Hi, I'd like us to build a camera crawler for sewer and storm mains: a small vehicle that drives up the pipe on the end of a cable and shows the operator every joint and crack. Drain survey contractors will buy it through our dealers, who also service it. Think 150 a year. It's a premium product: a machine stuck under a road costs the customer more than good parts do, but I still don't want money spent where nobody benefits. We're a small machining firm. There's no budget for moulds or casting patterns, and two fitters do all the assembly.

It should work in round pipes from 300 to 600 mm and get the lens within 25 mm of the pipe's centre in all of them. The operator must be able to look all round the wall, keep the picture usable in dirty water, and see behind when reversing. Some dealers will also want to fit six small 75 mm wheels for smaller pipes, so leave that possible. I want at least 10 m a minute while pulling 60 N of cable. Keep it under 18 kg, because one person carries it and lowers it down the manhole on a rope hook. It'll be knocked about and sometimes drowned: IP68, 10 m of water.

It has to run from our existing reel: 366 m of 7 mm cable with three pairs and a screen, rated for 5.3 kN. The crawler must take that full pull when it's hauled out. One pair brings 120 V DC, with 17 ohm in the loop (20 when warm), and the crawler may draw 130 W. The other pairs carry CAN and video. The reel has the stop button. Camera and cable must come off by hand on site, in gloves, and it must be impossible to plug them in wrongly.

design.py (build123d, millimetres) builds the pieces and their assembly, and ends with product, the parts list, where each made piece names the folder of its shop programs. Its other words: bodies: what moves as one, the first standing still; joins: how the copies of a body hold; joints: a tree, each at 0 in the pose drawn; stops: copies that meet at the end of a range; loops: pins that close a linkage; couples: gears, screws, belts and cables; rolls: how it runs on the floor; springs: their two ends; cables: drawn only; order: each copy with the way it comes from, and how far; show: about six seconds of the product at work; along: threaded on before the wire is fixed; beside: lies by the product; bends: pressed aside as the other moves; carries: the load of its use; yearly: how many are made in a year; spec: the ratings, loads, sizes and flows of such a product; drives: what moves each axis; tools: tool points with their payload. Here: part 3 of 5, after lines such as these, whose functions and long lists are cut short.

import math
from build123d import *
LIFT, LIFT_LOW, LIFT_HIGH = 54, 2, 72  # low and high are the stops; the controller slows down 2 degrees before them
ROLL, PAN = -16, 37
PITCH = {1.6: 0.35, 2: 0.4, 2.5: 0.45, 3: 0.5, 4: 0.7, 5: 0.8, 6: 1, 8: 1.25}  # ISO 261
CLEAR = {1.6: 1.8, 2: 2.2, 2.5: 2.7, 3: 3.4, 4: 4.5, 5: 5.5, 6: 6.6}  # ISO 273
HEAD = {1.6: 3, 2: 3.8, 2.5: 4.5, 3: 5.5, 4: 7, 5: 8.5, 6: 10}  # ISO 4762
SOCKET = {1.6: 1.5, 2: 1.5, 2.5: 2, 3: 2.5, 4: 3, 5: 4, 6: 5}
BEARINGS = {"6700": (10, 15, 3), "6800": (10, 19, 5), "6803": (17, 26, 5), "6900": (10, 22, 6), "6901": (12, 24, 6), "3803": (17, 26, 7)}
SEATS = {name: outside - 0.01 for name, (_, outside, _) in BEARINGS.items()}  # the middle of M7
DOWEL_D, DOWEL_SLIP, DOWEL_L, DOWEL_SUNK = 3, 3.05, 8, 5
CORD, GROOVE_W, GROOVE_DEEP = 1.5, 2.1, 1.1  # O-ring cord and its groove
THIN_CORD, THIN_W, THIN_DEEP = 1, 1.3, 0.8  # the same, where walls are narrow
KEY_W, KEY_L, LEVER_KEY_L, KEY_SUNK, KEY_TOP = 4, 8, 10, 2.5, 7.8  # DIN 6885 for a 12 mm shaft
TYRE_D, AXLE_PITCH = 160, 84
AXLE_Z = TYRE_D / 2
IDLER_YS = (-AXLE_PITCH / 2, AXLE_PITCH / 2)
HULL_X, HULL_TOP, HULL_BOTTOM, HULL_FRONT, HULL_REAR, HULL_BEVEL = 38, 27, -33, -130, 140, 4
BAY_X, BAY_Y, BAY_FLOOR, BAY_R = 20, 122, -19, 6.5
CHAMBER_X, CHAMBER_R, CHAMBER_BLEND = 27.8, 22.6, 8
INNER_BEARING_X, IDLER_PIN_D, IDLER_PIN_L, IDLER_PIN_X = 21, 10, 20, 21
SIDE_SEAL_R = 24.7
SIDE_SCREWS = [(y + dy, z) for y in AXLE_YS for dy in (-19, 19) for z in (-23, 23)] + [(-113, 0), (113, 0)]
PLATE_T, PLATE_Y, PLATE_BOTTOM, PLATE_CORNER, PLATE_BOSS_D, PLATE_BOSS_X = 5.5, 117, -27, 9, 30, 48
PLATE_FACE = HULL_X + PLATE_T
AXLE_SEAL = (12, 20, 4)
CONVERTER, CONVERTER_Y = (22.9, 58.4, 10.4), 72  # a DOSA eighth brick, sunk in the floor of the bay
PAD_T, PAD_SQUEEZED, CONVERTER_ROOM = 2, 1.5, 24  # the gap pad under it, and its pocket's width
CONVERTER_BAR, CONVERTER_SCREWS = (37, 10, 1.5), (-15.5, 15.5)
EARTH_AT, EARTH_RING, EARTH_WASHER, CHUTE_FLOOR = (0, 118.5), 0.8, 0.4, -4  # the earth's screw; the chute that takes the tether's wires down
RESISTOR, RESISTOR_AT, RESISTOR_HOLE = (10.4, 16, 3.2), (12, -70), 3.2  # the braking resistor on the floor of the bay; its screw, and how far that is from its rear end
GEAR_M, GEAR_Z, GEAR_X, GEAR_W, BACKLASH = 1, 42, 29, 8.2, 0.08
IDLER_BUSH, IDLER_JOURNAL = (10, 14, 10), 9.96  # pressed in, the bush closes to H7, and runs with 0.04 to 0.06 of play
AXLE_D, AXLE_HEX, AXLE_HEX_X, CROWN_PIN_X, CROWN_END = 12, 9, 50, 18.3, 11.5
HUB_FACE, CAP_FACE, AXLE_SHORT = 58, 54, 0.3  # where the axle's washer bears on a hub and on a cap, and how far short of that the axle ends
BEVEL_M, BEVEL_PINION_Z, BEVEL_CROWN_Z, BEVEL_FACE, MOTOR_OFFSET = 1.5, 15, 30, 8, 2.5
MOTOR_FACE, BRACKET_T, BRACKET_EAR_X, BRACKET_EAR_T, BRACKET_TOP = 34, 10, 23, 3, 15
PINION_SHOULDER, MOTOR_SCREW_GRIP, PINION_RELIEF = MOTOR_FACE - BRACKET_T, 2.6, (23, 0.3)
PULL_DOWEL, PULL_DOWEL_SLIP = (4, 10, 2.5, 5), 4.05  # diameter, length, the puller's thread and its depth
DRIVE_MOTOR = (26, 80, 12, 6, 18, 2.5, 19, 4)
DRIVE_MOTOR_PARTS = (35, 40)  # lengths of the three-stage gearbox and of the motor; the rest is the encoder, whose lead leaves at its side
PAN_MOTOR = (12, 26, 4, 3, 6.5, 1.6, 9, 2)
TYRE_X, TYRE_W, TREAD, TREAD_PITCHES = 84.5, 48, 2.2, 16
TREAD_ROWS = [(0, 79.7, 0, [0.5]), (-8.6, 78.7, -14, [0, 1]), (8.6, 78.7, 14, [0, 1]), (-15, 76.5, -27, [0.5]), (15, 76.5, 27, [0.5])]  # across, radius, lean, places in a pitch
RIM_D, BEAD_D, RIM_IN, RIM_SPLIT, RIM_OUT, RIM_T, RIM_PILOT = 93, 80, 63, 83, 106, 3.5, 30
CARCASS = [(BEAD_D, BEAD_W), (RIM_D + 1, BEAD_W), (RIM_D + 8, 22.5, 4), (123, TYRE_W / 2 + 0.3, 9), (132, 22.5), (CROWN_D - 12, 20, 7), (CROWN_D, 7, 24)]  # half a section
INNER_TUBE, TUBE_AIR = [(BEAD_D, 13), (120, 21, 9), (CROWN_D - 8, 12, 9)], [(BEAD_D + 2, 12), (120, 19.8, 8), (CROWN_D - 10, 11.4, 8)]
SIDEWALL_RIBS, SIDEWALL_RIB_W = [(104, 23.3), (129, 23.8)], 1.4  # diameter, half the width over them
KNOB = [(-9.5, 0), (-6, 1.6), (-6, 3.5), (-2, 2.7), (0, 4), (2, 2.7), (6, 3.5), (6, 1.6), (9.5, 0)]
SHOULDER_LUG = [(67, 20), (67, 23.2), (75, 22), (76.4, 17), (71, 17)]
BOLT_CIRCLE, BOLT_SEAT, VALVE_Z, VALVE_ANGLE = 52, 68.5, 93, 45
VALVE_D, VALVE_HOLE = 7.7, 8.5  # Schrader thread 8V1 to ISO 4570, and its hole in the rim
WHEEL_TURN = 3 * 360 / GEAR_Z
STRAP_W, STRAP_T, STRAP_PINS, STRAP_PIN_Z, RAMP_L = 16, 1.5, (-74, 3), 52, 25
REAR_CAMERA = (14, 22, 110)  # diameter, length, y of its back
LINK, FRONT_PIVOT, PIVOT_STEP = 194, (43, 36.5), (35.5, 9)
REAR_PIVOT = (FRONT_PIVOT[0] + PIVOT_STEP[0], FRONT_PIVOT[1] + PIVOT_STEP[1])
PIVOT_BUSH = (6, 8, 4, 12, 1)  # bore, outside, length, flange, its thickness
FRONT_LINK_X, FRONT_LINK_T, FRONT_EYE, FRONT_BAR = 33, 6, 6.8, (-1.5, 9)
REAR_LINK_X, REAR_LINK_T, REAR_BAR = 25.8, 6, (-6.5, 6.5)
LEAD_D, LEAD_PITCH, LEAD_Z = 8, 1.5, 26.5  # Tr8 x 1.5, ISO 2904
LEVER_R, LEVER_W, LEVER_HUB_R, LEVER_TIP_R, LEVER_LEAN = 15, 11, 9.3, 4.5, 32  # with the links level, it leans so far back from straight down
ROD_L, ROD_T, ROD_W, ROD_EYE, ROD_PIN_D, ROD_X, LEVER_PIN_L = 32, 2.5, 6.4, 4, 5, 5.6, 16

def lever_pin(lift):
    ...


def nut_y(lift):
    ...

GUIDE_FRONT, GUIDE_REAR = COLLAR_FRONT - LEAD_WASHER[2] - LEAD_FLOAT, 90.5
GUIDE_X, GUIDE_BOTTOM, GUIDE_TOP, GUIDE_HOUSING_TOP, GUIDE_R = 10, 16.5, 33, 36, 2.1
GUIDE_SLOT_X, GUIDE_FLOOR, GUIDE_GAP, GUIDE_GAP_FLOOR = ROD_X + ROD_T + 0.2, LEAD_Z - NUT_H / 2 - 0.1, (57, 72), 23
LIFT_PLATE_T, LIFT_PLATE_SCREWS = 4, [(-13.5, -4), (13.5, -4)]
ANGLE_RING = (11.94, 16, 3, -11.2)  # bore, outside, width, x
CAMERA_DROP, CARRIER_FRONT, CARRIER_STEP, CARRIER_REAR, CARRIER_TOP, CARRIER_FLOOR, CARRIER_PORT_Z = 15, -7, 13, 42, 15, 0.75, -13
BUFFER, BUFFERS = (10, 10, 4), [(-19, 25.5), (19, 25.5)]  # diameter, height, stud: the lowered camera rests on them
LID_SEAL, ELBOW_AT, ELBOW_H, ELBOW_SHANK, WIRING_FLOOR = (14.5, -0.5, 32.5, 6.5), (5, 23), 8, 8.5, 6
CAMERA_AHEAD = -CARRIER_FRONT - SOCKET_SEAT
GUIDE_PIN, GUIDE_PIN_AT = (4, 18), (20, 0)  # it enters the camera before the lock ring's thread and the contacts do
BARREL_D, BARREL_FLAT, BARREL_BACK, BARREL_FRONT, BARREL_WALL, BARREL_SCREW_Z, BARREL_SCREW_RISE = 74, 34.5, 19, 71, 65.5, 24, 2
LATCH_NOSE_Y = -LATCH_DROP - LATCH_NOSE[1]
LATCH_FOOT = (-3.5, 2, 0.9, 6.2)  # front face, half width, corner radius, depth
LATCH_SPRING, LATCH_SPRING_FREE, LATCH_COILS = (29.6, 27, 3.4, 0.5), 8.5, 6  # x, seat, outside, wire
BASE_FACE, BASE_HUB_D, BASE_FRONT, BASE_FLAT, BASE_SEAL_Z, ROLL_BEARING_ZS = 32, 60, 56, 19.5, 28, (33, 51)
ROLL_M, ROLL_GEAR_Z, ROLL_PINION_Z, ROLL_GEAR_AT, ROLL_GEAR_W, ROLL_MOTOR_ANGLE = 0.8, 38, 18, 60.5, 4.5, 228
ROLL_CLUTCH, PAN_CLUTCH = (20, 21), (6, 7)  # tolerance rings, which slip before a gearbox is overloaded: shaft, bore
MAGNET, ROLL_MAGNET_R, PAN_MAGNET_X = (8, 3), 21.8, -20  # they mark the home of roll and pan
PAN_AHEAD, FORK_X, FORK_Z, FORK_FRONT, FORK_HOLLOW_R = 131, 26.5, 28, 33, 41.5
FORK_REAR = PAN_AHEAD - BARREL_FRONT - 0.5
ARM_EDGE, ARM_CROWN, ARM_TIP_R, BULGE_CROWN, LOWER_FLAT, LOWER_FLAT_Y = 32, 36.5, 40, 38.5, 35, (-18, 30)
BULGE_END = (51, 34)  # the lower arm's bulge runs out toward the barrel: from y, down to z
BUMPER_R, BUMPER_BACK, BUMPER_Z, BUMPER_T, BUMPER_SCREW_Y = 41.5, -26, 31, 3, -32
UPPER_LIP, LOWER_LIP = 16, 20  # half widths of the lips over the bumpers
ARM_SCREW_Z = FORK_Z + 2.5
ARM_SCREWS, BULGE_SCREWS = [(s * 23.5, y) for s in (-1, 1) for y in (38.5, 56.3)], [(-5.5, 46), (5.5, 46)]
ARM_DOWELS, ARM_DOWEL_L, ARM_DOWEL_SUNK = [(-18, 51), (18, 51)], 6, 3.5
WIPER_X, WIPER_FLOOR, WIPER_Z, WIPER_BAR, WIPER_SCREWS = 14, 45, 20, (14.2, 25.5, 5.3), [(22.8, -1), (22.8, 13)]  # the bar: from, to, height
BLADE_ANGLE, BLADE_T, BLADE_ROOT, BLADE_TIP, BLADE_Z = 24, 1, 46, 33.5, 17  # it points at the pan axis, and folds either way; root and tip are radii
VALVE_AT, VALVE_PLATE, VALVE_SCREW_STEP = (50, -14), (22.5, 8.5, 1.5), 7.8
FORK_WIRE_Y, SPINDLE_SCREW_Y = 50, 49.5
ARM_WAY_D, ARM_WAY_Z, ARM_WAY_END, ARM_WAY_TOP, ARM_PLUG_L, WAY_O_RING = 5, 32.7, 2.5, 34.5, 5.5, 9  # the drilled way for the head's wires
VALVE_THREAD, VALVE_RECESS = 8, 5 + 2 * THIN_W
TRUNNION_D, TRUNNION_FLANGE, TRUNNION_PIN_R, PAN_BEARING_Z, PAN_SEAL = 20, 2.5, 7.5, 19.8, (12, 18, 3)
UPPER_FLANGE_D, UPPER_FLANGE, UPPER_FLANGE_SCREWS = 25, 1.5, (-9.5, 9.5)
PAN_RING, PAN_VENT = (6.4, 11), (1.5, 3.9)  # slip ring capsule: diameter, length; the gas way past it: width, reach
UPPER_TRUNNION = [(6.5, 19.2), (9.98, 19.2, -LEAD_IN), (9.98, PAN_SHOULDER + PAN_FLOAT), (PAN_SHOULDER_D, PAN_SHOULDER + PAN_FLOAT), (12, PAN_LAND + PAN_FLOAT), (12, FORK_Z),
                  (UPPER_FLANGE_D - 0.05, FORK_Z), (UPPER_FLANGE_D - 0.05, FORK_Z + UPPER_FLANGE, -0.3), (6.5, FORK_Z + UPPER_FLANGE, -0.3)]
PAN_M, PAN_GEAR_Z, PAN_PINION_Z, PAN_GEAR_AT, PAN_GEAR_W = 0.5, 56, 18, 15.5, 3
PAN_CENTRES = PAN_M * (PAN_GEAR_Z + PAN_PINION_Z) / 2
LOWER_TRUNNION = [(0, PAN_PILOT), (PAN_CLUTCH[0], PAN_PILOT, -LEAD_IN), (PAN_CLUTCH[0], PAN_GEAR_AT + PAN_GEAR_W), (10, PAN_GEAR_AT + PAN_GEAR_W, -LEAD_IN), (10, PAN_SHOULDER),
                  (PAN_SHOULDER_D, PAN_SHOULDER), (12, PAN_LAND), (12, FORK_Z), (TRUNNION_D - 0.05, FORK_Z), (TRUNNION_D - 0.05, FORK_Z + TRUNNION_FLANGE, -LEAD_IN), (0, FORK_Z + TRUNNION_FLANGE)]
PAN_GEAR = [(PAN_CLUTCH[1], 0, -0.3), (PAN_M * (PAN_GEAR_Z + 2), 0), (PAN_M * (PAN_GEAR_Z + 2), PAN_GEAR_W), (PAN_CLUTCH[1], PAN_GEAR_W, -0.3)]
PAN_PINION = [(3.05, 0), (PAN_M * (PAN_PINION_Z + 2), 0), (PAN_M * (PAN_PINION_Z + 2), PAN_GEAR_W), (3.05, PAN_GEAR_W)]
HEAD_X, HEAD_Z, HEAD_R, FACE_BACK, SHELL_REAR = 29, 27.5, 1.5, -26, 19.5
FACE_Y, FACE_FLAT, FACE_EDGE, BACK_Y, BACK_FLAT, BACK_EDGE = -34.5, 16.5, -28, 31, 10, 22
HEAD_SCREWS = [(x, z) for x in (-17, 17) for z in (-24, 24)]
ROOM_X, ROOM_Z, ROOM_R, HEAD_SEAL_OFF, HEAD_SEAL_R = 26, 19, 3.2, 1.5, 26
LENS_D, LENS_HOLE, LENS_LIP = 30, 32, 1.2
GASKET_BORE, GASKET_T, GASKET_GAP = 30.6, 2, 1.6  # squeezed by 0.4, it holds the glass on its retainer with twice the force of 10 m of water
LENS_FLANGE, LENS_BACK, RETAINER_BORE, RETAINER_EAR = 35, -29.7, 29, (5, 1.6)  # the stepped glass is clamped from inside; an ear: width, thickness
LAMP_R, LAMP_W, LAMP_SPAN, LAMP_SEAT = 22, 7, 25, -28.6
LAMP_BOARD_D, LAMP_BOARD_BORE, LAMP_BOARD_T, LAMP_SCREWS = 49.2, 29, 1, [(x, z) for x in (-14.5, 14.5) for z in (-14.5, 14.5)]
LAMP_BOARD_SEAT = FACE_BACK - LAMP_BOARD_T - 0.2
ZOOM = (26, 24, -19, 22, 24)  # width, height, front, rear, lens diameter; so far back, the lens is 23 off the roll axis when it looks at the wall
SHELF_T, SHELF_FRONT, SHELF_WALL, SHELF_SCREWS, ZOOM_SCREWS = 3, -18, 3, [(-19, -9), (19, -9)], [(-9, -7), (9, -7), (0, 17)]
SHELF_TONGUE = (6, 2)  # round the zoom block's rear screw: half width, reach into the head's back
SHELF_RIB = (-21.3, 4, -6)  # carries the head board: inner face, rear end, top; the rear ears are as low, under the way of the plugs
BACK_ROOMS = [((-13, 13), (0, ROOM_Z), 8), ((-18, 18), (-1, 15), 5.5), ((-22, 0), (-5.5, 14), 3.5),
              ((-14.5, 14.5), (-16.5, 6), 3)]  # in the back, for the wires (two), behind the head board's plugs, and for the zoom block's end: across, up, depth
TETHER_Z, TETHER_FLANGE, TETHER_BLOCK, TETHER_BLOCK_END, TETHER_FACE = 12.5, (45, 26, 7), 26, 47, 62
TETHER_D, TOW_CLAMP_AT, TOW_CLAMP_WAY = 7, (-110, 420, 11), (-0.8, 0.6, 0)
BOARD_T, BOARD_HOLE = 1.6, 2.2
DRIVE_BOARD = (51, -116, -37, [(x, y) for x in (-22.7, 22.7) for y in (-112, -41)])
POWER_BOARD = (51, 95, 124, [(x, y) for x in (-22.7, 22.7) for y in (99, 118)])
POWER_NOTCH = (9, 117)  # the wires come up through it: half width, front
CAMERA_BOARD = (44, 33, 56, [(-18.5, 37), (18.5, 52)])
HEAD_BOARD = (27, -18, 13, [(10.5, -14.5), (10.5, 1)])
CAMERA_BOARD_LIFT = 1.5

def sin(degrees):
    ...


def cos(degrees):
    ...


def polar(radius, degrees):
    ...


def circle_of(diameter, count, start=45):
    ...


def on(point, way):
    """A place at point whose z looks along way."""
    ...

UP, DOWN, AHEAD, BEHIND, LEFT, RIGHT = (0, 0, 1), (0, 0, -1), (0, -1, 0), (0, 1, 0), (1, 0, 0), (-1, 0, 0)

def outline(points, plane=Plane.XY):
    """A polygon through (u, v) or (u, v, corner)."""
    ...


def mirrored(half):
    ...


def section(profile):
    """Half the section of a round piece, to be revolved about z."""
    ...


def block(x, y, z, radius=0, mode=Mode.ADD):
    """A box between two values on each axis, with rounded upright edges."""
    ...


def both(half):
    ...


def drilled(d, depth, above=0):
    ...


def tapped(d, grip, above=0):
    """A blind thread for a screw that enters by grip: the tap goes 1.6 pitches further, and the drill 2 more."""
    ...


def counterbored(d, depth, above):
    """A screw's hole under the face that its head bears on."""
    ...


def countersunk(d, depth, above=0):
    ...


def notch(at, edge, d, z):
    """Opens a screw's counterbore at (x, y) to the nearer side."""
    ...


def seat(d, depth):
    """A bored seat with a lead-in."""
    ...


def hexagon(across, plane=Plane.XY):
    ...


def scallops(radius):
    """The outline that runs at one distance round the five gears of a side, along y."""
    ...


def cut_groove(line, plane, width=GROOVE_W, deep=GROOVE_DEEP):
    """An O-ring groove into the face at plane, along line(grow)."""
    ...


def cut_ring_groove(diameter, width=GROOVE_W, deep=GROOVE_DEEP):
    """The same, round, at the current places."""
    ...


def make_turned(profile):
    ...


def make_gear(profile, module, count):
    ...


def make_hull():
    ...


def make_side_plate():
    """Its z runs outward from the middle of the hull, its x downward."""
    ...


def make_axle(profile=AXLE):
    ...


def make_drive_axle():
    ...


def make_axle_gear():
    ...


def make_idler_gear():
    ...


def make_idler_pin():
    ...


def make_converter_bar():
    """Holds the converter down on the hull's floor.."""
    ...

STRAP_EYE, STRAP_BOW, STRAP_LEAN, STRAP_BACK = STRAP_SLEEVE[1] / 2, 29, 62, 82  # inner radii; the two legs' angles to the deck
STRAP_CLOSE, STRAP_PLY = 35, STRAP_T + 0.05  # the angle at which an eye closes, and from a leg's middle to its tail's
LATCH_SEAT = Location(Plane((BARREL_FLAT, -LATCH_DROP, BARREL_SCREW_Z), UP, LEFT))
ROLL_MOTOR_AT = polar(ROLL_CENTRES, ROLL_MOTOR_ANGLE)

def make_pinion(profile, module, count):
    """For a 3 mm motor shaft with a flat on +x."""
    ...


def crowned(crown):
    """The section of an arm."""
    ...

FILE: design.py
def make_arm(crown, lip):
    with BuildPart() as arm:
        extrude(crowned(crown), FORK_REAR, both=True)
        with BuildSketch():
            Circle(ARM_TIP_R)
            Rectangle(2 * ARM_TIP_R, FORK_REAR, align=(Align.CENTER, Align.MIN))
        extrude(amount=crown + 1, mode=Mode.INTERSECT)
        block(both(BUMPER_R), (-BUMPER_R, BUMPER_BACK), (BUMPER_Z, BUMPER_Z + BUMPER_T), mode=Mode.SUBTRACT)
        for side in both(1):  # the slot's lip ends before the crown thins it to a feather edge
            block(sorted((side * lip, side * BUMPER_R)), (-BUMPER_R, BUMPER_BACK), (BUMPER_Z, crown), 2.1, Mode.SUBTRACT)
        with Locations((0, BUMPER_SCREW_Y, BUMPER_Z + 5.1)):
            countersunk(2.5, 3, 3)
        with Locations((0, BUMPER_SCREW_Y, BUMPER_Z)):
            Hole(1.25, BUMPER_Z - FORK_Z)  # M2.5
        with Locations(*[(x, y, ARM_SCREW_Z) for x, y in ARM_SCREWS]):
            counterbored(2.5, ARM_SCREW_Z - FORK_Z, 8)
        for screw in ARM_SCREWS:
            notch(screw, FORK_X, 2.5, (ARM_SCREW_Z, crown))
        with Locations(*[on((x, y, FORK_Z), DOWN) for x, y in ARM_DOWELS]):
            drilled(DOWEL_SLIP, 3)
    return arm.part


def make_upper_arm():
    seat_top = FORK_Z + UPPER_FLANGE
    with BuildPart() as arm:
        add(make_arm(ARM_CROWN, UPPER_LIP))
        # The trunnion's seat, and the drilled way for the head's wires
        with Locations(on((0, 0, FORK_Z), DOWN)):
            Hole(UPPER_FLANGE_D / 2, UPPER_FLANGE)
            Hole(3.75, ARM_WAY_TOP - FORK_Z)
        with Locations(*[on((x, 0, seat_top), DOWN) for x in UPPER_FLANGE_SCREWS]):
            tapped(2, 3.5)
        with Locations(on((0, FORK_WIRE_Y, FORK_Z), DOWN)):
            seat(6, ARM_WAY_TOP - FORK_Z)
        with Locations(on((0, FORK_REAR, ARM_WAY_Z), BEHIND)):
            drilled(ARM_WAY_D, FORK_REAR - ARM_WAY_END)
        with Locations(on((PAN_MAGNET_X, 0, FORK_Z), DOWN)):
            Hole(MAGNET[0] / 2 + 0.05, MAGNET[1])
    return arm.part


def make_lower_arm():
    with BuildPart() as arm:
        add(make_arm(BULGE_CROWN, LOWER_LIP))
        front, rear = LOWER_FLAT_Y
        relief = [(-BUMPER_R, ARM_CROWN + 0.3), (front - 5, ARM_CROWN + 0.3), (front, LOWER_FLAT, 8), (rear, LOWER_FLAT, 8), (rear + 8, BULGE_CROWN + 0.5), (-BUMPER_R, BULGE_CROWN + 0.5)]
        run_out = [(BULGE_END[0], BULGE_CROWN + 0.5), (FORK_REAR, BULGE_END[1]), (FORK_REAR, BULGE_CROWN + 0.5)]
        for waste in (relief, run_out):
            extrude(outline(waste, Plane.YZ), FORK_X, both=True, mode=Mode.SUBTRACT)
        with Locations(*[(x, y, FORK_Z + 6.5) for x, y in BULGE_SCREWS]):
            counterbored(3, 6.5, 5)
        with Locations(on((0, 0, FORK_Z), DOWN)):
            seat(TRUNNION_D, TRUNNION_FLANGE)
        with Locations(on((0, -TRUNNION_PIN_R, FORK_Z + TRUNNION_FLANGE), DOWN)):
            drilled(2.05, 2.7)
    return arm.part


def make_bumper():
    with BuildPart() as bumper:
        with BuildSketch() as plan:
            Circle(BUMPER_R)
            with Locations((0, BUMPER_BACK)):
                Rectangle(2 * FORK_X + 1, BUMPER_R, align=(Align.CENTER, Align.MAX), mode=Mode.INTERSECT)
            fillet(plan.vertices(), 1.5)
        extrude(amount=BUMPER_T)
        with Locations((0, BUMPER_SCREW_Y, BUMPER_T)):
            Hole(CLEAR[2.5] / 2, BUMPER_T)
    return bumper.part


def make_wiper_bar():
    """Its y runs along the pan axis, its z forward."""
    inner, outer, height = WIPER_BAR
    end, (x, y) = WIPER_Z - 0.2, polar(BLADE_ROOT, 90 - BLADE_ANGLE)
    with BuildPart() as bar:
        extrude(outline([(inner, -end, 2.5), (outer, -end), (outer, end), (inner, end, 2.5)]), height, dir=UP)
        with BuildSketch(Plane((x, 0, WIPER_FLOOR - y), BEHIND, (-sin(BLADE_ANGLE), 0, cos(BLADE_ANGLE)))):
            SlotCenterToCenter(2 * BLADE_Z, BLADE_T)
        extrude(amount=height, mode=Mode.SUBTRACT)
        with Locations(*[(x, z, height) for x, z in WIPER_SCREWS]):
            countersunk(2, height)
    return bar.part


def make_wiper_blade():
    """Of 80 Shore A: standing 10 free, it presses on the glass with 10 to 19 N a metre."""
    with BuildPart() as blade:
        block((0, BLADE_ROOT - BLADE_TIP), both(BLADE_Z), (0, BLADE_T), 0.5)
    return blade.part


def make_valve_plate():
    length, width, thickness = VALVE_PLATE
    with BuildPart() as plate:
        with BuildSketch():
            SlotOverall(length, width)
        extrude(amount=thickness)
        with Locations((0, 0, thickness)):
            Hole(CLEAR[5] / 2, thickness)
        with Locations(*[(x, 0, thickness) for x in both(VALVE_SCREW_STEP)]):
            countersunk(2, thickness)
    return plate.part


def make_upper_trunnion():
    bottom, top = UPPER_TRUNNION[0][1], FORK_Z + UPPER_FLANGE
    with BuildPart() as trunnion:
        revolve(section(UPPER_TRUNNION), Axis.Z)
        block((0, PAN_VENT[1]), both(PAN_VENT[0] / 2), (bottom, top), mode=Mode.SUBTRACT)
        with Locations((0, 0, top)):
            cut_ring_groove(WAY_O_RING + THIN_CORD, THIN_W, THIN_DEEP)
        with Locations(*[on((x, 0, FORK_Z), DOWN) for x in UPPER_FLANGE_SCREWS]):
            countersunk(2, UPPER_FLANGE)
    return trunnion.part


def make_lower_trunnion():
    with BuildPart() as trunnion:
        revolve(section(LOWER_TRUNNION), Axis.Z)
        with Locations((0, -TRUNNION_PIN_R, FORK_Z + TRUNNION_FLANGE)):
            Hole(1, TRUNNION_FLANGE)
    return trunnion.part


def make_pan_gear():
    return make_gear(PAN_GEAR, PAN_M, PAN_GEAR_Z)


def make_pan_pinion():
    return make_pinion(PAN_PINION, PAN_M, PAN_PINION_Z)


# ======== Head


def head_section(plane, room=False):
    with BuildSketch(plane) as sketch:
        RectangleRounded(2 * HEAD_X, 2 * HEAD_Z, HEAD_R)
        if room:
            RectangleRounded(2 * ROOM_X, 2 * ROOM_Z, ROOM_R, mode=Mode.SUBTRACT)
    return sketch.sketch


def lamp_slot(plane, angle, width):
    with BuildSketch(plane) as sketch:
        SlotArc(Edge.make_three_point_arc(*[polar(LAMP_R, angle + a) for a in (-LAMP_SPAN, 0, LAMP_SPAN)]), width)
    return sketch.sketch


def wedge(back, edge, front, flat):
    """The plan of a cover of the head, whose wings slope away from its flat middle."""
    half = [(HEAD_X, back), (HEAD_X, edge), (flat, front)]
    return outline(mirrored(half))


def head_seal(grow=0):
    """The line of the head's O-rings: round the room and the lamp board, and inside the screws."""
    off = HEAD_SEAL_OFF + grow
    with BuildSketch() as sketch:
        RectangleRounded(2 * (ROOM_X + off), 2 * (ROOM_Z + off), ROOM_R + off)
        Circle(HEAD_SEAL_R + grow)
        fillet([v for v in sketch.vertices() if abs(v.X) < 20 and abs(abs(v.Y) - ROOM_Z - off) < 0.01], 3 - grow)
    return sketch.sketch


def make_head_shell():
    with BuildPart() as shell:
        extrude(head_section(Plane.XZ.offset(-FACE_BACK), room=True), SHELL_REAR - FACE_BACK, dir=BEHIND)
        for y, way in ((FACE_BACK, AHEAD), (SHELL_REAR, BEHIND)):
            cut_groove(head_seal, Plane((0, y, 0), LEFT, way), THIN_W, THIN_DEEP)
        with Locations((0, 0, HEAD_Z), on((0, 0, -HEAD_Z), DOWN)):  # seal and bearing seats
            seat(PAN_SEAL[1], PAN_SEAL[2])
            Hole(SEATS["6700"] / 2, HEAD_Z - PAN_BEARING_Z)
            Hole(6.7, HEAD_Z - ROOM_Z)
        with Locations(*[on((x, FACE_BACK, z), AHEAD) for x, z in HEAD_SCREWS], *[on((x, SHELL_REAR, z), BEHIND) for x, z in HEAD_SCREWS]):
            tapped(2.5, 5)
    return shell.part


def retainer_plan(plane, play=0):
    """The lens retainer's ring and its four ears."""
    with BuildSketch(plane) as sketch:
        Circle(LENS_FLANGE / 2 + play)
        for angle in (45, 135):
            SlotCenterToCenter(2 * math.hypot(*LAMP_SCREWS[0]), RETAINER_EAR[0] + 2 * play, angle)
        fillet([v for v in sketch.vertices() if abs(math.hypot(v.X, v.Y) - LENS_FLANGE / 2 - play) < 0.01 and min(abs(v.X), abs(v.Y)) > 1], 1.6 - play)
    return sketch.sketch


def make_face_plate():
    with BuildPart() as plate:
        extrude(head_section(Plane.XZ.offset(-FACE_BACK)), FACE_BACK - FACE_Y, dir=AHEAD)
        extrude(wedge(FACE_BACK, FACE_EDGE, FACE_Y, FACE_FLAT), HEAD_Z, both=True, mode=Mode.INTERSECT)
        with Locations(on((0, FACE_BACK, 0), BEHIND)):
            Hole(LENS_HOLE / 2, FACE_BACK - FACE_Y)
            # Seats of the glass, its retainer and the lamp board
            Hole(LENS_FLANGE / 2 + 0.05, FACE_BACK - FACE_Y - LENS_LIP)
            Hole(LAMP_BOARD_D / 2 + 0.2, FACE_BACK - LAMP_BOARD_SEAT)
        extrude(retainer_plan(Plane.XZ.offset(-LAMP_BOARD_SEAT), 0.05), RETAINER_EAR[1], dir=AHEAD, mode=Mode.SUBTRACT)
        for angle in range(0, 360, 90):
            extrude(lamp_slot(Plane.XZ.offset(-LAMP_SEAT), angle, LAMP_W), LAMP_SEAT - FACE_Y, dir=AHEAD, mode=Mode.SUBTRACT)
            extrude(lamp_slot(Plane.XZ.offset(-LAMP_SEAT), angle, LAMP_W - 1.6), FACE_BACK - LAMP_SEAT, dir=BEHIND, mode=Mode.SUBTRACT)
        with Locations(*[on((x, FACE_Y + 2.9, z), AHEAD) for x, z in HEAD_SCREWS]):
            counterbored(2.5, 6, 3)
        with Locations(*[on((x, LAMP_BOARD_SEAT - RETAINER_EAR[1], z), BEHIND) for x, z in LAMP_SCREWS]):
            tapped(2, 2.4)
    return plate.part


def make_lamp_window(angle=90):
    with BuildPart() as window:
        extrude(lamp_slot(Plane.XZ.offset(-LAMP_SEAT), angle, LAMP_W - 0.2), LAMP_SEAT - FACE_Y, dir=AHEAD)
        extrude(wedge(FACE_BACK, FACE_EDGE, FACE_Y, FACE_FLAT), HEAD_Z, both=True, mode=Mode.INTERSECT)
    return window.part


def make_wing_window():
    return make_lamp_window(0)


def make_head_back():
    front = SHELL_REAR
    with BuildPart() as back:
        extrude(head_section(Plane.XZ.offset(-front)), BACK_Y - front, dir=BEHIND)
        extrude(wedge(front, BACK_EDGE, BACK_Y, BACK_FLAT), HEAD_Z, both=True, mode=Mode.INTERSECT)
        for (x0, x1), (z0, z1), depth in BACK_ROOMS:
            extrude(outline([(x0, z0, 4.2), (x1, z0, 4.2), (x1, z1, 4.2), (x0, z1, 4.2)], Plane.XZ.offset(-front)), depth, dir=BEHIND, mode=Mode.SUBTRACT)
        with Locations(*[on((x, front + 5, z), BEHIND) for x, z in HEAD_SCREWS]):
            counterbored(2.5, 5, 7)
        with Locations(*[on((x, front, z), AHEAD) for x, z in SHELF_SCREWS]):
            tapped(2.5, 4)
    return back.part


def make_lens_gasket():
    return make_tube(GASKET_BORE, LENS_FLANGE, GASKET_T)


def make_lens_retainer():
    """Presses the glass on its gasket."""
    thickness = RETAINER_EAR[1]
    with BuildPart() as retainer:
        extrude(retainer_plan(Plane.XY), thickness, dir=UP)
        Cylinder(LENS_FLANGE / 2, LAMP_BOARD_SEAT - LENS_BACK, align=(Align.CENTER, Align.CENTER, Align.MIN))
        with Locations((0, 0, LAMP_BOARD_SEAT - LENS_BACK)):
            Hole(RETAINER_BORE / 2, LAMP_BOARD_SEAT - LENS_BACK)
        with Locations(*[(x, y, thickness) for x, y in LAMP_SCREWS]):
            Hole(CLEAR[2] / 2, thickness)
    return retainer.part


SHELF_TOP = -ZOOM[1] / 2
HEAD_BOARD_SEAT = Location(Plane((SHELF_RIB[0], 0, SHELF_TOP + HEAD_BOARD[0] / 2), DOWN, LEFT))  # the board's x runs downward
PAN_MOTOR_SCREWS = [(PAN_CENTRES + x, y) for x, y in circle_of(*PAN_MOTOR[6:], 90)]


def make_head_shelf():
    """Carries the zoom block, the pan motor and the head board.."""
    rear, (face, end, top) = SHELL_REAR, SHELF_RIB
    with BuildPart() as shelf:
        side, (half, reach) = ROOM_X - 1.2, SHELF_TONGUE
        plan = [(side, SHELF_FRONT), (side, rear), (half, rear, 1.5), (half, rear + reach)]
        extrude(outline(mirrored(plan), Plane.XY.offset(SHELF_TOP - SHELF_T)), SHELF_T, dir=UP)
        for hand in both(1):  # the zoom block's end passes between two ears
            block(sorted((hand * (ZOOM[0] / 2 + 0.5), hand * side)), (rear - SHELF_WALL, rear), (SHELF_TOP, top))
        block((1.2 - ROOM_X, face), (SHELF_FRONT, end), (SHELF_TOP, top))
        with Locations(*[HEAD_BOARD_SEAT * Pos(*hole) for hole in HEAD_BOARD[3]]):
            Hole(1, ROOM_X + face)  # M2
        with BuildSketch(Plane.XY.offset(SHELF_TOP)):
            SlotCenterToCenter(1, PAN_CLUTCH[0] + 0.06, rotation=90)
        extrude(amount=-SHELF_T, mode=Mode.SUBTRACT)
        with Locations((PAN_CENTRES, 0, SHELF_TOP)):
            Hole(PAN_MOTOR[2] / 2 + 0.05, SHELF_T)
        with Locations(*[on((x, y, SHELF_TOP - 1.3), DOWN) for x, y in PAN_MOTOR_SCREWS]):
            counterbored(1.6, 1.3, SHELF_T)
        with Locations(*[on((x, y, SHELF_TOP - SHELF_T), DOWN) for x, y in ZOOM_SCREWS]):
            countersunk(2, SHELF_T)
        with Locations(*[on((x, rear, z), BEHIND) for x, z in SHELF_SCREWS]):
            Hole(CLEAR[2.5] / 2, SHELF_WALL)
    return shelf.part


# ======== Boards


def make_board(board):
    width, start, end, holes = board
    with BuildPart() as bare:
        block(both(width / 2), (start, end), (0, BOARD_T), 4)
        with Locations(*[(x, y, BOARD_T) for x, y in holes]):
            Hole(BOARD_HOLE / 2, BOARD_T)
    return bare.part


def make_drive_board():
    return make_board(DRIVE_BOARD)


def make_power_board():
    half, front = POWER_NOTCH
    with BuildPart() as bare:
        add(make_board(POWER_BOARD))
        block(both(half), (front, POWER_BOARD[2] + 5), (0, BOARD_T), 2, Mode.SUBTRACT)
    return bare.part


def make_head_board():
    return make_board(HEAD_BOARD)


def make_camera_board():
    return make_board(CAMERA_BOARD)


def make_lamp_board():
    with BuildPart() as bare:
        with BuildSketch():
            Circle(LAMP_BOARD_D / 2)
            Circle(LAMP_BOARD_BORE / 2, mode=Mode.SUBTRACT)
            with Locations(*LAMP_SCREWS):
                Circle(BOARD_HOLE / 2, mode=Mode.SUBTRACT)
        extrude(amount=LAMP_BOARD_T)
    return bare.part


# ======== Bought parts


def make_cap_screw(d, length):
    with BuildPart() as screw:
        revolve(section([(0, -length), (d, -length, -0.12 * d), (d, 0), (HEAD[d], 0), (HEAD[d], d, -0.08 * d), (0, d)]), Axis.Z)
        extrude(hexagon(SOCKET[d], Plane.XY.offset(d)), -0.55 * d, mode=Mode.SUBTRACT)
    return screw.part


def make_countersunk_screw(d, length):
    with BuildPart() as screw:
        revolve(section([(0, -length), (d, -length, -0.1 * d), (d, -0.62 * d), (2.24 * d, 0), (0, 0)]), Axis.Z)
        extrude(hexagon(0.65 * d), -0.44 * d, mode=Mode.SUBTRACT)
    return screw.part

def make_cross_screw(d, length):
    with BuildPart() as screw:
        revolve(section([(0, -length), (d, -length, -0.1 * d), (d, -0.45 * d), (1.9 * d, 0), (0, 0)]), Axis.Z)
        for plane in (Plane.XZ, Plane.YZ):
            extrude(outline([(-0.5 * d, 0), (0, -0.55 * d), (0.5 * d, 0)], plane), 0.1 * d, both=True, mode=Mode.SUBTRACT)
    return screw.part


def make_button_screw(d, length):
    with BuildPart() as screw:
        revolve(section([(0, -length), (d, -length, -0.12 * d), (d, 0), (1.9 * d, 0), (1.9 * d, 0.1 * d), (1.5 * d, 0.42 * d, 0.6 * d), (0.8 * d, 0.55 * d), (0, 0.55 * d)]), Axis.Z)
        extrude(hexagon(0.62 * d, Plane.XY.offset(0.55 * d)), -0.35 * d, mode=Mode.SUBTRACT)
    return screw.part


def make_set_screw(d, length):
    with BuildPart() as screw:
        revolve(section([(0, -length), (d, -length, -0.12 * d), (d, 0), (0, 0)]), Axis.Z)
        extrude(hexagon(d / 2), -0.4 * length, mode=Mode.SUBTRACT)
    return screw.part


def make_shoulder_screw(d, thread, bore, shoulder, head):
    """About the end of its shoulder; head: diameter, height."""
    top = shoulder + head[1]
    with BuildPart() as screw:
        revolve(section([(0, -thread), (d, -thread, -0.1 * d), (d, 0), (bore - 0.04, 0), (bore - 0.04, shoulder), (head[0], shoulder), (head[0], top, -0.1 * d), (0, top)]), Axis.Z)
        extrude(hexagon(d - 1, Plane.XY.offset(top)), -head[1] - 0.5, mode=Mode.SUBTRACT)
    return screw.part


def make_lock_nut():
    with BuildPart() as nut:
        extrude(hexagon(8), 4.7)
        revolve(section([(5, 4.7), (7.5, 4.7), (7.5, 6.2, 0.6), (5, 6.2)]), Axis.Z)
        with Locations((0, 0, 4.7)):
            Hole(2.5, 4.7)
    return nut.part


def make_tube(bore, outside, length):
    return make_turned([(bore, 0), (outside, 0), (outside, length), (bore, length)])


def make_dowel(d, length):
    """In the middle of m6."""
    return make_turned([(0, 0), (d + 0.01, 0, -0.1 * d), (d + 0.01, length, -0.1 * d), (0, length)])


def make_pull_dowel():
    """A screw in its thread draws it out of its blind hole."""
    d, length, screw, depth = PULL_DOWEL
    with BuildPart() as dowel:
        add(make_dowel(d, length))
        with Locations((0, 0, length)):
            drilled(screw, depth)
    return dowel.part


def make_spring_pin(d, length):
    """As it sits in its hole."""
    with BuildPart() as pin:
        revolve(section([(0.6 * d, 0), (d, 0, -0.1 * d), (d, length, -0.1 * d), (0.6 * d, length)]), Axis.Z)
        block((0, d), both(0.06 * d), (0, length), mode=Mode.SUBTRACT)
    return pin.part


def make_bush(size):
    """A sintered bush as it is bought: r7 outside, and F7 in the bore, which closes to H7 as it is pressed in."""
    bore, outside, length = size
    return make_tube(bore + 0.04, outside + 0.03, length)


def make_flanged_bush(size):
    """The same, with a flange at z = 0."""
    bore, outside, length, flange, thickness = size
    return make_turned([(bore + 0.04, 0), (flange, 0), (flange, thickness), (outside + 0.03, thickness), (outside + 0.03, length, -0.3), (bore + 0.04, length)])


def make_tolerance_ring(size, width):
    """As it sits, squeezed between shaft and bore."""
    return make_tube(size[0] - 0.04, size[1] + 0.04, width)


def make_guide_pin():
    d, length = GUIDE_PIN
    return make_turned([(0, 0), (d + 0.02, 0, -0.3), (d + 0.02, length - 2), (d - 1.6, length), (0, length)])


def make_buffer():
    d, height, stud = BUFFER
    return make_turned([(0, -stud), (stud, -stud, -0.4), (stud, 0), (d, 0), (d, height, 1), (0, height)])


def make_plug_pair(x, y, z):
    with BuildPart() as pair:
        block(x, y, z, 0.5)
    return pair.part


def make_o_ring(bore, cord=CORD):
    with BuildPart() as ring:
        Torus((bore + cord) / 2, cord / 2)
    return ring.part


def make_laid_o_ring(line, cord=CORD):
    """An O-ring as it lies in its groove."""
    path = line.faces()[0].outer_wire()
    with BuildPart() as ring:
        with BuildSketch(Plane(path @ 0, z_dir=path % 0)):
            Circle(cord / 2)
        sweep(path=path)
    return ring.part


def make_inner_ring(name):
    """Its bore is at the low limit, and so tight on its journal."""
    d, outside, width = BEARINGS[name]
    return make_tube(d - 0.008, d + 0.32 * (outside - d), width)


def make_outer_ring(name):
    d, outside, width = BEARINGS[name]
    inside, shield = d + 0.32 * (outside - d) + 0.1, d + 0.68 * (outside - d)
    return make_turned([(inside, 0.3), (shield, 0.3), (shield, 0), (outside, 0), (outside, width), (shield, width), (shield, width - 0.3), (inside, width - 0.3)])


def make_lip_seal(size):
    d, outside, width = size
    middle = (d + outside) / 2
    return make_turned([(d, 0.3), (d + 1.4, 0.3), (middle, width - 1), (outside - 1.6, width - 1), (outside - 1.6, 0), (outside, 0), (outside, width, -0.3), (d + 1, width), (d, width - 0.6), (d + 0.8, width / 2)])


def make_pivot_bush():
    """In the middle of its tolerances: oversize for an H7 bore, with a flange that leaves end play."""
    bore, outside, length, flange, thickness = PIVOT_BUSH
    return make_turned([(bore, 0.07), (flange, 0.07), (flange, thickness), (outside + 0.04, thickness), (outside + 0.04, length, -0.3), (bore, length)])


def make_key(length):
    """As it lies in a keyseat on +x."""
    with BuildPart() as key:
        with BuildSketch(Plane((AXLE_D / 2 - KEY_SUNK, 0, 0), (0, 0, 1), LEFT)):
            SlotOverall(length, KEY_W)
        extrude(amount=KEY_W)
    return key.part


def make_circlip(groove, lug):
    with BuildPart() as clip:
        with BuildSketch():
            with Locations((0, 0.35)):
                Circle(groove / 2 + 1.5)
            with Locations((-3.2, -groove / 2 - 0.3), (3.2, -groove / 2 - 0.3)):
                Circle(lug / 2)
                Circle(0.7, mode=Mode.SUBTRACT)
            Circle(groove / 2, mode=Mode.SUBTRACT)
            Rectangle(3, groove, align=(Align.CENTER, Align.MAX), mode=Mode.SUBTRACT)
        extrude(amount=1)
    return clip.part


def motor_screws(motor):
    return circle_of(*motor[6:], 45 if motor[7] == 4 else 90)


def make_motor_case(motor):
    """Gearbox, motor and encoder; its face is z = 0 and the shaft points to +z."""
    d, length, boss, shaft, _, screw = motor[:6]
    gearbox, can = DRIVE_MOTOR_PARTS if motor is DRIVE_MOTOR else (0.42 * length, 0.46 * length)
    with BuildPart() as case:
        revolve(section([(shaft + 0.1, -6), (shaft + 0.1, 1.5), (boss, 1.5), (boss, 0), (d, 0, -0.3), (d, -gearbox), (d - 0.6, -gearbox), (d - 0.6, -gearbox - can),
                         (d - 3, -gearbox - can), (d - 3, -length, -0.5), (0, -length), (0, -6)]), Axis.Z)
        if motor is PAN_MOTOR:
            block(both(5), both(d), (-length, 2), mode=Mode.INTERSECT)
        with Locations(*motor_screws(motor)):
            Hole(screw / 2, 2 * screw)
    return case.part


def motor_threads(motor):
    return [{"male": False, "d": motor[5], "pitch": PITCH[motor[5]], "from": [x, y, 0], "to": [x, y, -2 * motor[5]]} for x, y in motor_screws(motor)]


def make_motor_shaft(motor):
    """Its flat is on +x."""
    d, length = motor[3:5]
    with BuildPart() as shaft:
        revolve(section([(0, -5.9), (d, -5.9), (d, length, -0.2), (0, length)]), Axis.Z)
        block((d / 2 - 0.5, d), both(d), (2, length), mode=Mode.SUBTRACT)
    return shaft.part


def make_bevel_gear(count, mate, bore, hub, back, turn, shoulder=None):
    """A straight bevel gear about its apex, with its hub toward +z; a shoulder for a bearing ends at the given z."""
    cone, pitch = math.degrees(math.atan2(count, mate)), BEVEL_M * count / 2
    reach = pitch / sin(cone)
    toe, virtual = 1 - BEVEL_FACE / reach, pitch / cos(cone)

    def heel(height, across=0):
        return Vector(pitch + height * cos(cone), across, reach * cos(cone) - height * sin(cone))

    def flank(height):
        angle = math.acos(min(virtual * cos(20) / (virtual + height), 1))
        half = (math.pi * BEVEL_M / 4 - BACKLASH) / virtual + math.tan(math.radians(20)) - math.radians(20) - math.tan(angle) + angle
        return (virtual + height) * math.cos(half) - virtual, (virtual + height) * math.sin(half)

    side = [flank(h * BEVEL_M) for h in (-1.6, -0.5, 0, 0.5, 0.95)]
    corners = [heel(h, w) for h, w in side] + [heel(h, -w) for h, w in side[::-1]]
    tooth = Solid.make_loft([Wire.make_polygon([p * scale for p in corners]) for scale in (toe + 0.005, 0.995)], ruled=True)
    root, under = heel(-1.25 * BEVEL_M), heel(-2 * BEVEL_M)
    behind = [(2 * root.X, shoulder), (hub, shoulder)] if shoulder else [(2 * under.X, under.Z), (hub, under.Z)]
    body = [(bore, under.Z * toe), (2 * under.X * toe, under.Z * toe), (2 * root.X * toe, root.Z * toe), (2 * root.X, root.Z), *behind, (hub, back, -0.3), (bore, back)]
    with BuildPart() as gear:
        revolve(section(body), Axis.Z)
        with PolarLocations(0, count, turn):
            add(tooth)
    return gear.part


def make_bevel_crown():
    with BuildPart() as crown:
        add(make_bevel_gear(BEVEL_CROWN_Z, BEVEL_PINION_Z, 10.02, 16, INNER_BEARING_X - 0.3 - MOTOR_OFFSET, 0))
        with Locations(on((9, 0, CROWN_PIN_X - MOTOR_OFFSET), LEFT)):
            Hole(1.5, 18)
    return crown.part


def make_bevel_pinion():
    """Its hub runs in a bearing of its own. It is bonded on the motor's flatted shaft with retaining compound, which carries 16 N m, and comes off when warmed."""
    bore, (hub, _, width) = DRIVE_MOTOR[3] + 0.06, BEARINGS["3803"]
    with BuildPart() as pinion:
        add(make_bevel_gear(BEVEL_PINION_Z, BEVEL_CROWN_Z, bore, hub + 0.004, PINION_SHOULDER + width, -90, PINION_SHOULDER))
        block((bore / 2 - 0.5, bore / 2 + 0.2), both(1.8), (PINION_SHOULDER - 7, PINION_SHOULDER + width))
    return pinion.part


def tyre_section(half):
    return section([(d, TYRE_X + z, *r) for d, z, *r in half] + [(d, TYRE_X - z, *r) for d, z, *r in half[::-1]])


def make_tyre():
    """One pitch of the tread, repeated all round; z runs outward from the middle of the hull."""
    step = 360 / TREAD_PITCHES
    with BuildPart() as pitch:
        for across, radius, lean, turns in TREAD_ROWS:
            for turn in turns:
                place = Rot(0, 0, turn * step) * Pos(radius, 0, TYRE_X + across) * Rot(0, -lean, 0) * Plane.YZ.location
                extrude(place * outline(KNOB + [(u, -v) for u, v in KNOB[-2:0:-1]]), -2 * TREAD)
        for way in (-1, 1):
            for turn in (0.25, 0.75):
                extrude(Rot(0, 0, turn * step) * outline([(r, TYRE_X + way * z) for r, z in SHOULDER_LUG], Plane.XZ), 3, both=True)
        revolve(tyre_section([(BEAD_D, TYRE_W), (2 * TYRE_D, TYRE_W)]), Axis.Z, step, mode=Mode.INTERSECT)
        revolve(tyre_section(CARCASS), Axis.Z, step)
        for d, half in SIDEWALL_RIBS:
            revolve(tyre_section([(d - SIDEWALL_RIB_W, half), (d + SIDEWALL_RIB_W, half)]), Axis.Z, step)
        revolve(tyre_section(INNER_TUBE), Axis.Z, mode=Mode.SUBTRACT)
    skin = [f for f in pitch.faces() if not any(all(abs(v.X * sin(a) - v.Y * cos(a)) < 1e-4 for v in f.vertices()) for a in (0, step))]
    return Part([Solid(Shell([Rot(0, 0, k * step) * face for k in range(TREAD_PITCHES) for face in skin]))])


def make_inner_tube():
    with BuildPart() as tube:
        revolve(tyre_section(INNER_TUBE) - tyre_section(TUBE_AIR), Axis.Z)
    return tube.part


VALVE_KNEE, VALVE_WAY, VALVE_STEM = (BEAD_D / 2 - 12, 0, VALVE_Z), Vector(-0.1, -0.75, 0.65).normalized(), 11


def make_tyre_valve():
    """A bent valve with its rubber foot, on +x of its rim."""
    with BuildPart() as valve:
        with Locations(on((BEAD_D / 2 - 0.3, 0, VALVE_Z), RIGHT)):
            Cylinder(VALVE_HOLE / 2 + 0.02, 6, align=(Align.CENTER, Align.CENTER, Align.MIN))
        with BuildLine() as path:
            FilletPolyline((BEAD_D / 2 - 5, 0, VALVE_Z), VALVE_KNEE, Vector(VALVE_KNEE) + VALVE_WAY * (VALVE_STEM + 5), radius=4.5)
        with BuildSketch(Plane((BEAD_D / 2 - 5, 0, VALVE_Z), z_dir=RIGHT)):
            Circle(VALVE_D / 2)
        sweep(path=path.line)
    return valve.part


def make_valve_cap():
    return make_turned([(VALVE_D, 0), (10, 0), (9, 10, 1), (0, 10), (0, 5), (VALVE_D, 5)])


def make_fill_valve():
    with BuildPart() as valve:
        revolve(section([(0, -VALVE_THREAD), (5, -VALVE_THREAD, -0.5), (5, 0), (7.6, 0), (7.6, 1.6, 0.8), (0, 1.6)]), Axis.Z)
        block(both(4), both(0.5), (0.7, 2), mode=Mode.SUBTRACT)
    return valve.part


def make_gland():
    with BuildPart() as gland:
        extrude(hexagon(10), 3)
        revolve(section([(0, -5), (8, -5, -0.5), (8, 1), (9.4, 1), (9.4, 7, 1.5), (0, 7)]), Axis.Z)
        Hole(2, 7)
    return gland.part


def make_elbow():
    """A right-angle connector; its lead leaves along x."""
    with BuildPart() as elbow:
        revolve(section([(0, -ELBOW_SHANK), (8, -ELBOW_SHANK, -0.5), (8, 0), (11, 0), (11, ELBOW_H, 2), (0, ELBOW_H)]), Axis.Z)
        with Locations(on((0, 0, ELBOW_H / 2), LEFT)):
            Cylinder(3.4, 11, align=(Align.CENTER, Align.CENTER, Align.MIN))
    return elbow.part


def make_elbow_nut():
    with BuildPart() as nut:
        extrude(hexagon(10), 2.5)
        with Locations((0, 0, 2.5)):
            Hole(4, 2.5)
    return nut.part


def make_connector(d, length, plug):
    """One half of a round connector; the halves meet at z = 0, and each runs to -z."""
    nose = [(d - 5.2, 0), (d - 5.2, 4, -0.4), (0, 4)] if plug else [(d - 5, 0), (d - 5, -4.2), (0, -4.2)]
    return make_turned([(0, -length), (d - 0.05, -length, -0.3), (d - 0.05, 0), *nose])


def make_slip_ring_case(size):
    d, length = size
    neck, drum = 0.4 * d + 0.1, 0.7 * d + 0.1
    return make_turned([(neck, 0), (d, 0), (d, length, -0.3), (0, length), (0, length / 2), (drum, length / 2), (drum, 1), (neck, 1)])


def make_slip_ring_rotor(size, stub):
    d, length = size
    return make_turned([(0, -stub), (0.4 * d, -stub), (0.4 * d, 1.03), (0.7 * d, 1.03), (0.7 * d, length / 2 - 0.03), (0, length / 2 - 0.03)])


def make_zoom_block():
    width, height, front, rear, lens = ZOOM
    with BuildPart() as zoom:
        block(both(width / 2), (front, rear), both(height / 2), 2)
        with Locations(on((0, front, 0), AHEAD)):
            add(make_turned([(0, 0), (lens - 0.4, 0), (lens - 0.4, 4.4, -0.4), (lens - 4, 4.4), (lens - 10, 2.4), (lens - 13, 3.2, 3), (0, 3.8)]))
        with Locations(*[on((x, y, -height / 2), DOWN) for x, y in ZOOM_SCREWS]):
            Hole(1, 4)
    return zoom.part


def make_rear_camera():
    d, length, _ = REAR_CAMERA
    return make_turned([(0, 0), (d, 0, -0.4), (d, length - 0.3), (d - 3, length - 0.3), (5, length - 2), (0, length - 1.2)])


def make_disc(d, thickness):
    return make_turned([(0, 0), (d, 0, -0.2), (d, thickness, -0.2), (0, thickness)])


def make_lens_window():
    """Its z runs forward from its back."""
    step, front = LENS_BACK - FACE_Y - LENS_LIP - GASKET_GAP, LENS_BACK - FACE_Y
    return make_turned([(0, 0), (LENS_FLANGE, 0, -0.2), (LENS_FLANGE, step), (LENS_D, step), (LENS_D, front, -0.2), (0, front)])


def make_angle_reader():
    with BuildPart() as reader:
        block((ANGLE_RING[3], -GUIDE_SLOT_X), both(4), (0, REAR_PIVOT[1] - GUIDE_TOP - ANGLE_RING[1] / 2 - 0.5), 0.5)
    return reader.part


def make_tether_gland():
    bore = TETHER_D + 0.2
    with BuildPart() as gland:
        extrude(hexagon(14), 4.6)
        revolve(section([(0, -6.5), (12, -6.5, -0.6), (12, 4.6), (15, 4.6), (15, 16, 2), (13, 19), (11.5, 44, 1), (0, 44)]), Axis.Z)
        Hole(bore / 2, 44)
    return gland.part


def make_converter():
    width, length, height = CONVERTER
    with BuildPart() as brick:
        block(both(width / 2), both(length / 2), (-height, 0), 1)
    return brick.part


def make_resistor():
    """About its screw; its lead leaves along -y."""
    width, length, height = RESISTOR
    with BuildPart() as resistor:
        block(both(width / 2), (RESISTOR_HOLE - length, RESISTOR_HOLE), (0, height), 0.5)
        with Locations((0, 0, height)):
            Hole(1.6, height)
    return resistor.part


def make_gap_pad():
    """As bought; it is squeezed by a quarter."""
    with BuildPart() as pad:
        block(both(CONVERTER[0] / 2), both(CONVERTER[1] / 2), both(PAD_T / 2), 1)
    return pad.part


def make_ring_terminal():
    """Its wire leaves along y."""
    with BuildPart() as terminal:
        Cylinder(2.85, EARTH_RING, align=(Align.CENTER, Align.CENTER, Align.MIN))
        block(both(1.4), (0, 5), (0, EARTH_RING))
        with Locations(on((0, 4.2, 1.7), BEHIND)):
            add(make_tube(1.8, 3.3, 4.8))
        with Locations((0, 0, EARTH_RING)):
            Hole(1.6, EARTH_RING)
    return terminal.part


def make_tow_clamp():
    return make_turned([(TETHER_D, -14), (12, -14), (22, -6, 6), (22, 6, 6), (12, 14), (TETHER_D, 14)])


# ======== Places

BODY = Pos(0, 0, AXLE_Z)
SIDES = [BODY * Rot(0, 90, 0), BODY * Rot(0, 0, 180) * Rot(0, 90, 0)]  # left, right: z runs outward
FLIP = Rot(0, 180, 0)


def station(side, y, turn=0, z=0):
    return Pos(0, y, z) * SIDES[side] * Rot(0, 0, turn)


def up(z):
    return Pos(0, 0, z)


def laid(origin, x_way, z_way):
    return Location(Plane(origin, x_way, z_way))


WHEELS = [station(0, -AXLE_PITCH, WHEEL_TURN + 180), station(0, AXLE_PITCH, WHEEL_TURN), station(1, -AXLE_PITCH, 60), station(1, AXLE_PITCH, 240)]
TYRES = [station(side, y) for side in (0, 1) for y in both(AXLE_PITCH)]
MIDDLES = [station(side, 0) for side in (0, 1)]
AXLES = WHEELS + MIDDLES
AXLE_ENDS = [wheel * up(HUB_FACE) for wheel in WHEELS] + [middle * up(CAP_FACE) for middle in MIDDLES]
IDLERS = [station(side, y, 180 / GEAR_Z) for side in (0, 1) for y in IDLER_YS]
BOLTS = [wheel * Pos(x, y) for wheel in WHEELS for x, y in circle_of(BOLT_CIRCLE, 4, 0)]
ENDS = [BODY, BODY * Rot(0, 0, 180)]  # the front motor drives the left side, the rear motor the right
BRACKETS = [end * laid((0, -MOTOR_FACE, 0), LEFT, AHEAD) for end in ENDS]
DRIVE_MOTORS = [end * laid((MOTOR_OFFSET, -MOTOR_FACE, 0), UP, BEHIND) for end in ENDS]
PINIONS = [end * laid((MOTOR_OFFSET, 0, 0), UP, AHEAD) for end in ENDS]
TETHER = BODY * laid((0, HULL_REAR, TETHER_Z), RIGHT, BEHIND)
PAWL_AT = TETHER * laid((0, TETHER_BLOCK / 2, 0), RIGHT, BEHIND)
CONVERTER_AT = BODY * Pos(0, CONVERTER_Y, BAY_FLOOR)
EARTH_SEAT = BODY * Pos(*EARTH_AT, BAY_FLOOR) * Rot(0, 0, -105)
RESISTOR_SEAT = BODY * Pos(*RESISTOR_AT, BAY_FLOOR)
STRAP_LEGS = [BODY * laid((0, y, STRAP_PIN_Z), (side, 0, 0), (0, side * cos(lean), sin(lean))) * Pos(0, (STRAP_PLY - STRAP_T) / 2 - STRAP_EYE)
              for y, lean, side in zip(STRAP_PINS, (STRAP_LEAN, STRAP_BACK), (1, -1))]

ALONG = Vector(0, -cos(LIFT), sin(LIFT))
LIFT_ENDS = [station(side, REAR_PIVOT[0], 0, REAR_PIVOT[1]) for side in (0, 1)]
LIFT_AXIS = BODY * laid((0, *REAR_PIVOT), (0, sin(LEVER_LEAN - LIFT), -cos(LEVER_LEAN - LIFT)), LEFT)
LEAD_AXIS = BODY * laid((0, 0, LEAD_Z), DOWN, BEHIND)
LIFT_MOTOR_AT = BODY * laid((0, GUIDE_FRONT - LIFT_PLATE_T, LEAD_Z), LEFT, BEHIND)
NUT_AT = BODY * laid((0, nut_y(LIFT), LEAD_Z), LEFT, BEHIND)
ROD_WAY = Vector(0, *lever_pin(LIFT)) - Vector(0, nut_y(LIFT), LEAD_Z)
RODS = [BODY * laid((s * ROD_X, nut_y(LIFT), LEAD_Z), ROD_WAY, (s, 0, 0)) for s in (1, -1)]
REAR_LINKS = [BODY * laid((s * REAR_LINK_X, *REAR_PIVOT), ALONG, (s, 0, 0)) for s in (1, -1)]
FRONT_LINKS = [BODY * laid(Vector(FRONT_LINK_X, *FRONT_PIVOT) + ALONG * LINK, -ALONG, LEFT), BODY * laid((-FRONT_LINK_X, *FRONT_PIVOT), ALONG, RIGHT)]
FRONT_EYES = [link * Pos(x, 0, -PIVOT_BUSH[4]) for link, xs in zip(FRONT_LINKS, ((LINK, 0), (0, LINK))) for x in xs]  # left lower, left upper, right lower, right upper
REAR_EYES = [link * Pos(LINK, 0, -PIVOT_BUSH[4]) for link in REAR_LINKS]
BRIDGE_AT = BODY * laid((0, *REAR_PIVOT), RIGHT, (0, sin(LIFT), cos(LIFT))) * up(REAR_BAR[1])
CARRIER = BODY * Pos(Vector(0, *FRONT_PIVOT) + ALONG * LINK)

CAMERA = CARRIER * Pos(0, -CAMERA_AHEAD, -CAMERA_DROP) * Rot(90, 0, 0)  # z forward, y upward
SPINDLE_AT = CAMERA * Rot(0, 0, -ROLL)
ROLL_MOTOR_FACE = CAMERA * Pos(*ROLL_MOTOR_AT, BASE_FRONT)
ROLL_PINION_AT = ROLL_MOTOR_FACE * Rot(0, 0, ROLL_MOTOR_ANGLE + 180 + ((ROLL_MOTOR_ANGLE + ROLL) * ROLL_GEAR_Z + 180) / ROLL_PINION_Z)
CAMERA_BOARD_AT = CAMERA * laid((0, BASE_FLAT + CAMERA_BOARD_LIFT, 0), RIGHT, BEHIND)
LATCH_AT = CAMERA * LATCH_SEAT
LATCH_SPRING_AT = CAMERA * Pos(LATCH_SPRING[0], LATCH_NOSE_Y, BARREL_SCREW_Z + LATCH_FOOT[0])
FORK = CARRIER * Pos(0, -CAMERA_AHEAD, -CAMERA_DROP) * Rot(0, ROLL, 0) * Pos(0, -PAN_AHEAD, 0)
ARMS = [FORK, FORK * FLIP]  # upper, lower
VALVE_PLATE_AT = FORK * laid((FORK_X - VALVE_PLATE[2], *VALVE_AT), UP, LEFT)
BLADE_AT = FORK * Rot(0, 0, -BLADE_ANGLE) * laid((0, BLADE_ROOT, 0), AHEAD, LEFT)
HEAD_AT = FORK * Rot(0, 0, PAN)
FACE = HEAD_AT * Rot(90, 0, 0)  # z forward, y upward
HEAD_BOARD_AT = HEAD_AT * HEAD_BOARD_SEAT
PAN_MOTOR_FACE = HEAD_AT * Pos(PAN_CENTRES, 0, SHELF_TOP)
PAN_PINION_AT = PAN_MOTOR_FACE * Rot(0, 0, 180 + (PAN * PAN_GEAR_Z + 180) / PAN_PINION_Z) * Rot(180, 0, 0)
SQUEEZED = GROOVE_DEEP / 2  # from a face to the middle of the O-ring in its groove

if __name__ == "__main__":

    def at(places, piece):
        return [place * piece for place in places]

    assembly = Compound(children=[
        BODY * make_hull(),  # Hull-1
        *at(SIDES, make_side_plate()),  # Side plate
        *at([side * up(HULL_X + SQUEEZED) for side in SIDES], make_laid_o_ring(scallops(SIDE_SEAL_R))),  # Side O-ring
        *at([side * Pos(-z, y, PLATE_FACE - 3.1) for side in SIDES for y, z in SIDE_SCREWS], make_cap_screw(3, 8)),  # Side plate screw
        *at(WHEELS, make_axle()),  # Axle
        *at(MIDDLES, make_drive_axle()),  # Drive axle
        *at([axle * up(GEAR_X) for axle in AXLES], make_axle_gear()),  # Axle gear
        *at([axle * up(GEAR_X + GEAR_W / 2) for axle in AXLES], make_key(KEY_L)),  # Axle key
        *at([axle * up(GEAR_X - 1) for axle in AXLES], make_circlip(11.5, 3.4)),  # Axle circlip
        *at([axle * up(INNER_BEARING_X) for axle in AXLES], make_inner_ring("6900")),  # Hull bearing inner
        *at([axle * up(INNER_BEARING_X) for axle in AXLES], make_outer_ring("6900")),  # Hull bearing outer
        *at([axle * up(HULL_X) for axle in AXLES], make_inner_ring("6901")),  # Plate bearing inner
        *at([axle * up(HULL_X) for axle in AXLES], make_outer_ring("6901")),  # Plate bearing outer
        *at([axle * up(PLATE_BOSS_X - AXLE_SEAL[2]) for axle in AXLES], make_lip_seal(AXLE_SEAL)),  # Axle seal
        *at([idler * up(GEAR_X) for idler in IDLERS], make_idler_gear()),  # Idler gear
        *at([idler * up(CHAMBER_X + 0.1) for idler in IDLERS], make_bush(IDLER_BUSH)),  # Idler bush
        *at([idler * up(IDLER_PIN_X) for idler in IDLERS], make_idler_pin()),  # Idler pin
        *at([axle * up(MOTOR_OFFSET) for axle in MIDDLES], make_bevel_crown()),  # Bevel crown
        *at([axle * on((-8, 0, CROWN_PIN_X), LEFT) for axle in MIDDLES], make_spring_pin(3, 16)),  # Crown pin
        *at(PINIONS, make_bevel_pinion()),  # Bevel pinion
        *at([pinion * up(PINION_SHOULDER) for pinion in PINIONS], make_inner_ring("3803")),  # Pinion bearing inner
        *at([pinion * up(PINION_SHOULDER) for pinion in PINIONS], make_outer_ring("3803")),  # Pinion bearing outer
        CONVERTER_AT * up(-CONVERTER[2] - PAD_SQUEEZED / 2) * make_gap_pad(),  # Gap pad-1
        CONVERTER_AT * make_converter(),  # Converter-1
        CONVERTER_AT * make_converter_bar(),  # Converter bar-1
        *at([CONVERTER_AT * Pos(x, 0, CONVERTER_BAR[2]) for x in CONVERTER_SCREWS], make_button_screw(3, 6)),  # Converter screw
        RESISTOR_SEAT * make_resistor(),  # Braking resistor-1
        RESISTOR_SEAT * up(RESISTOR[2]) * make_button_screw(3, 8),  # Resistor screw-1
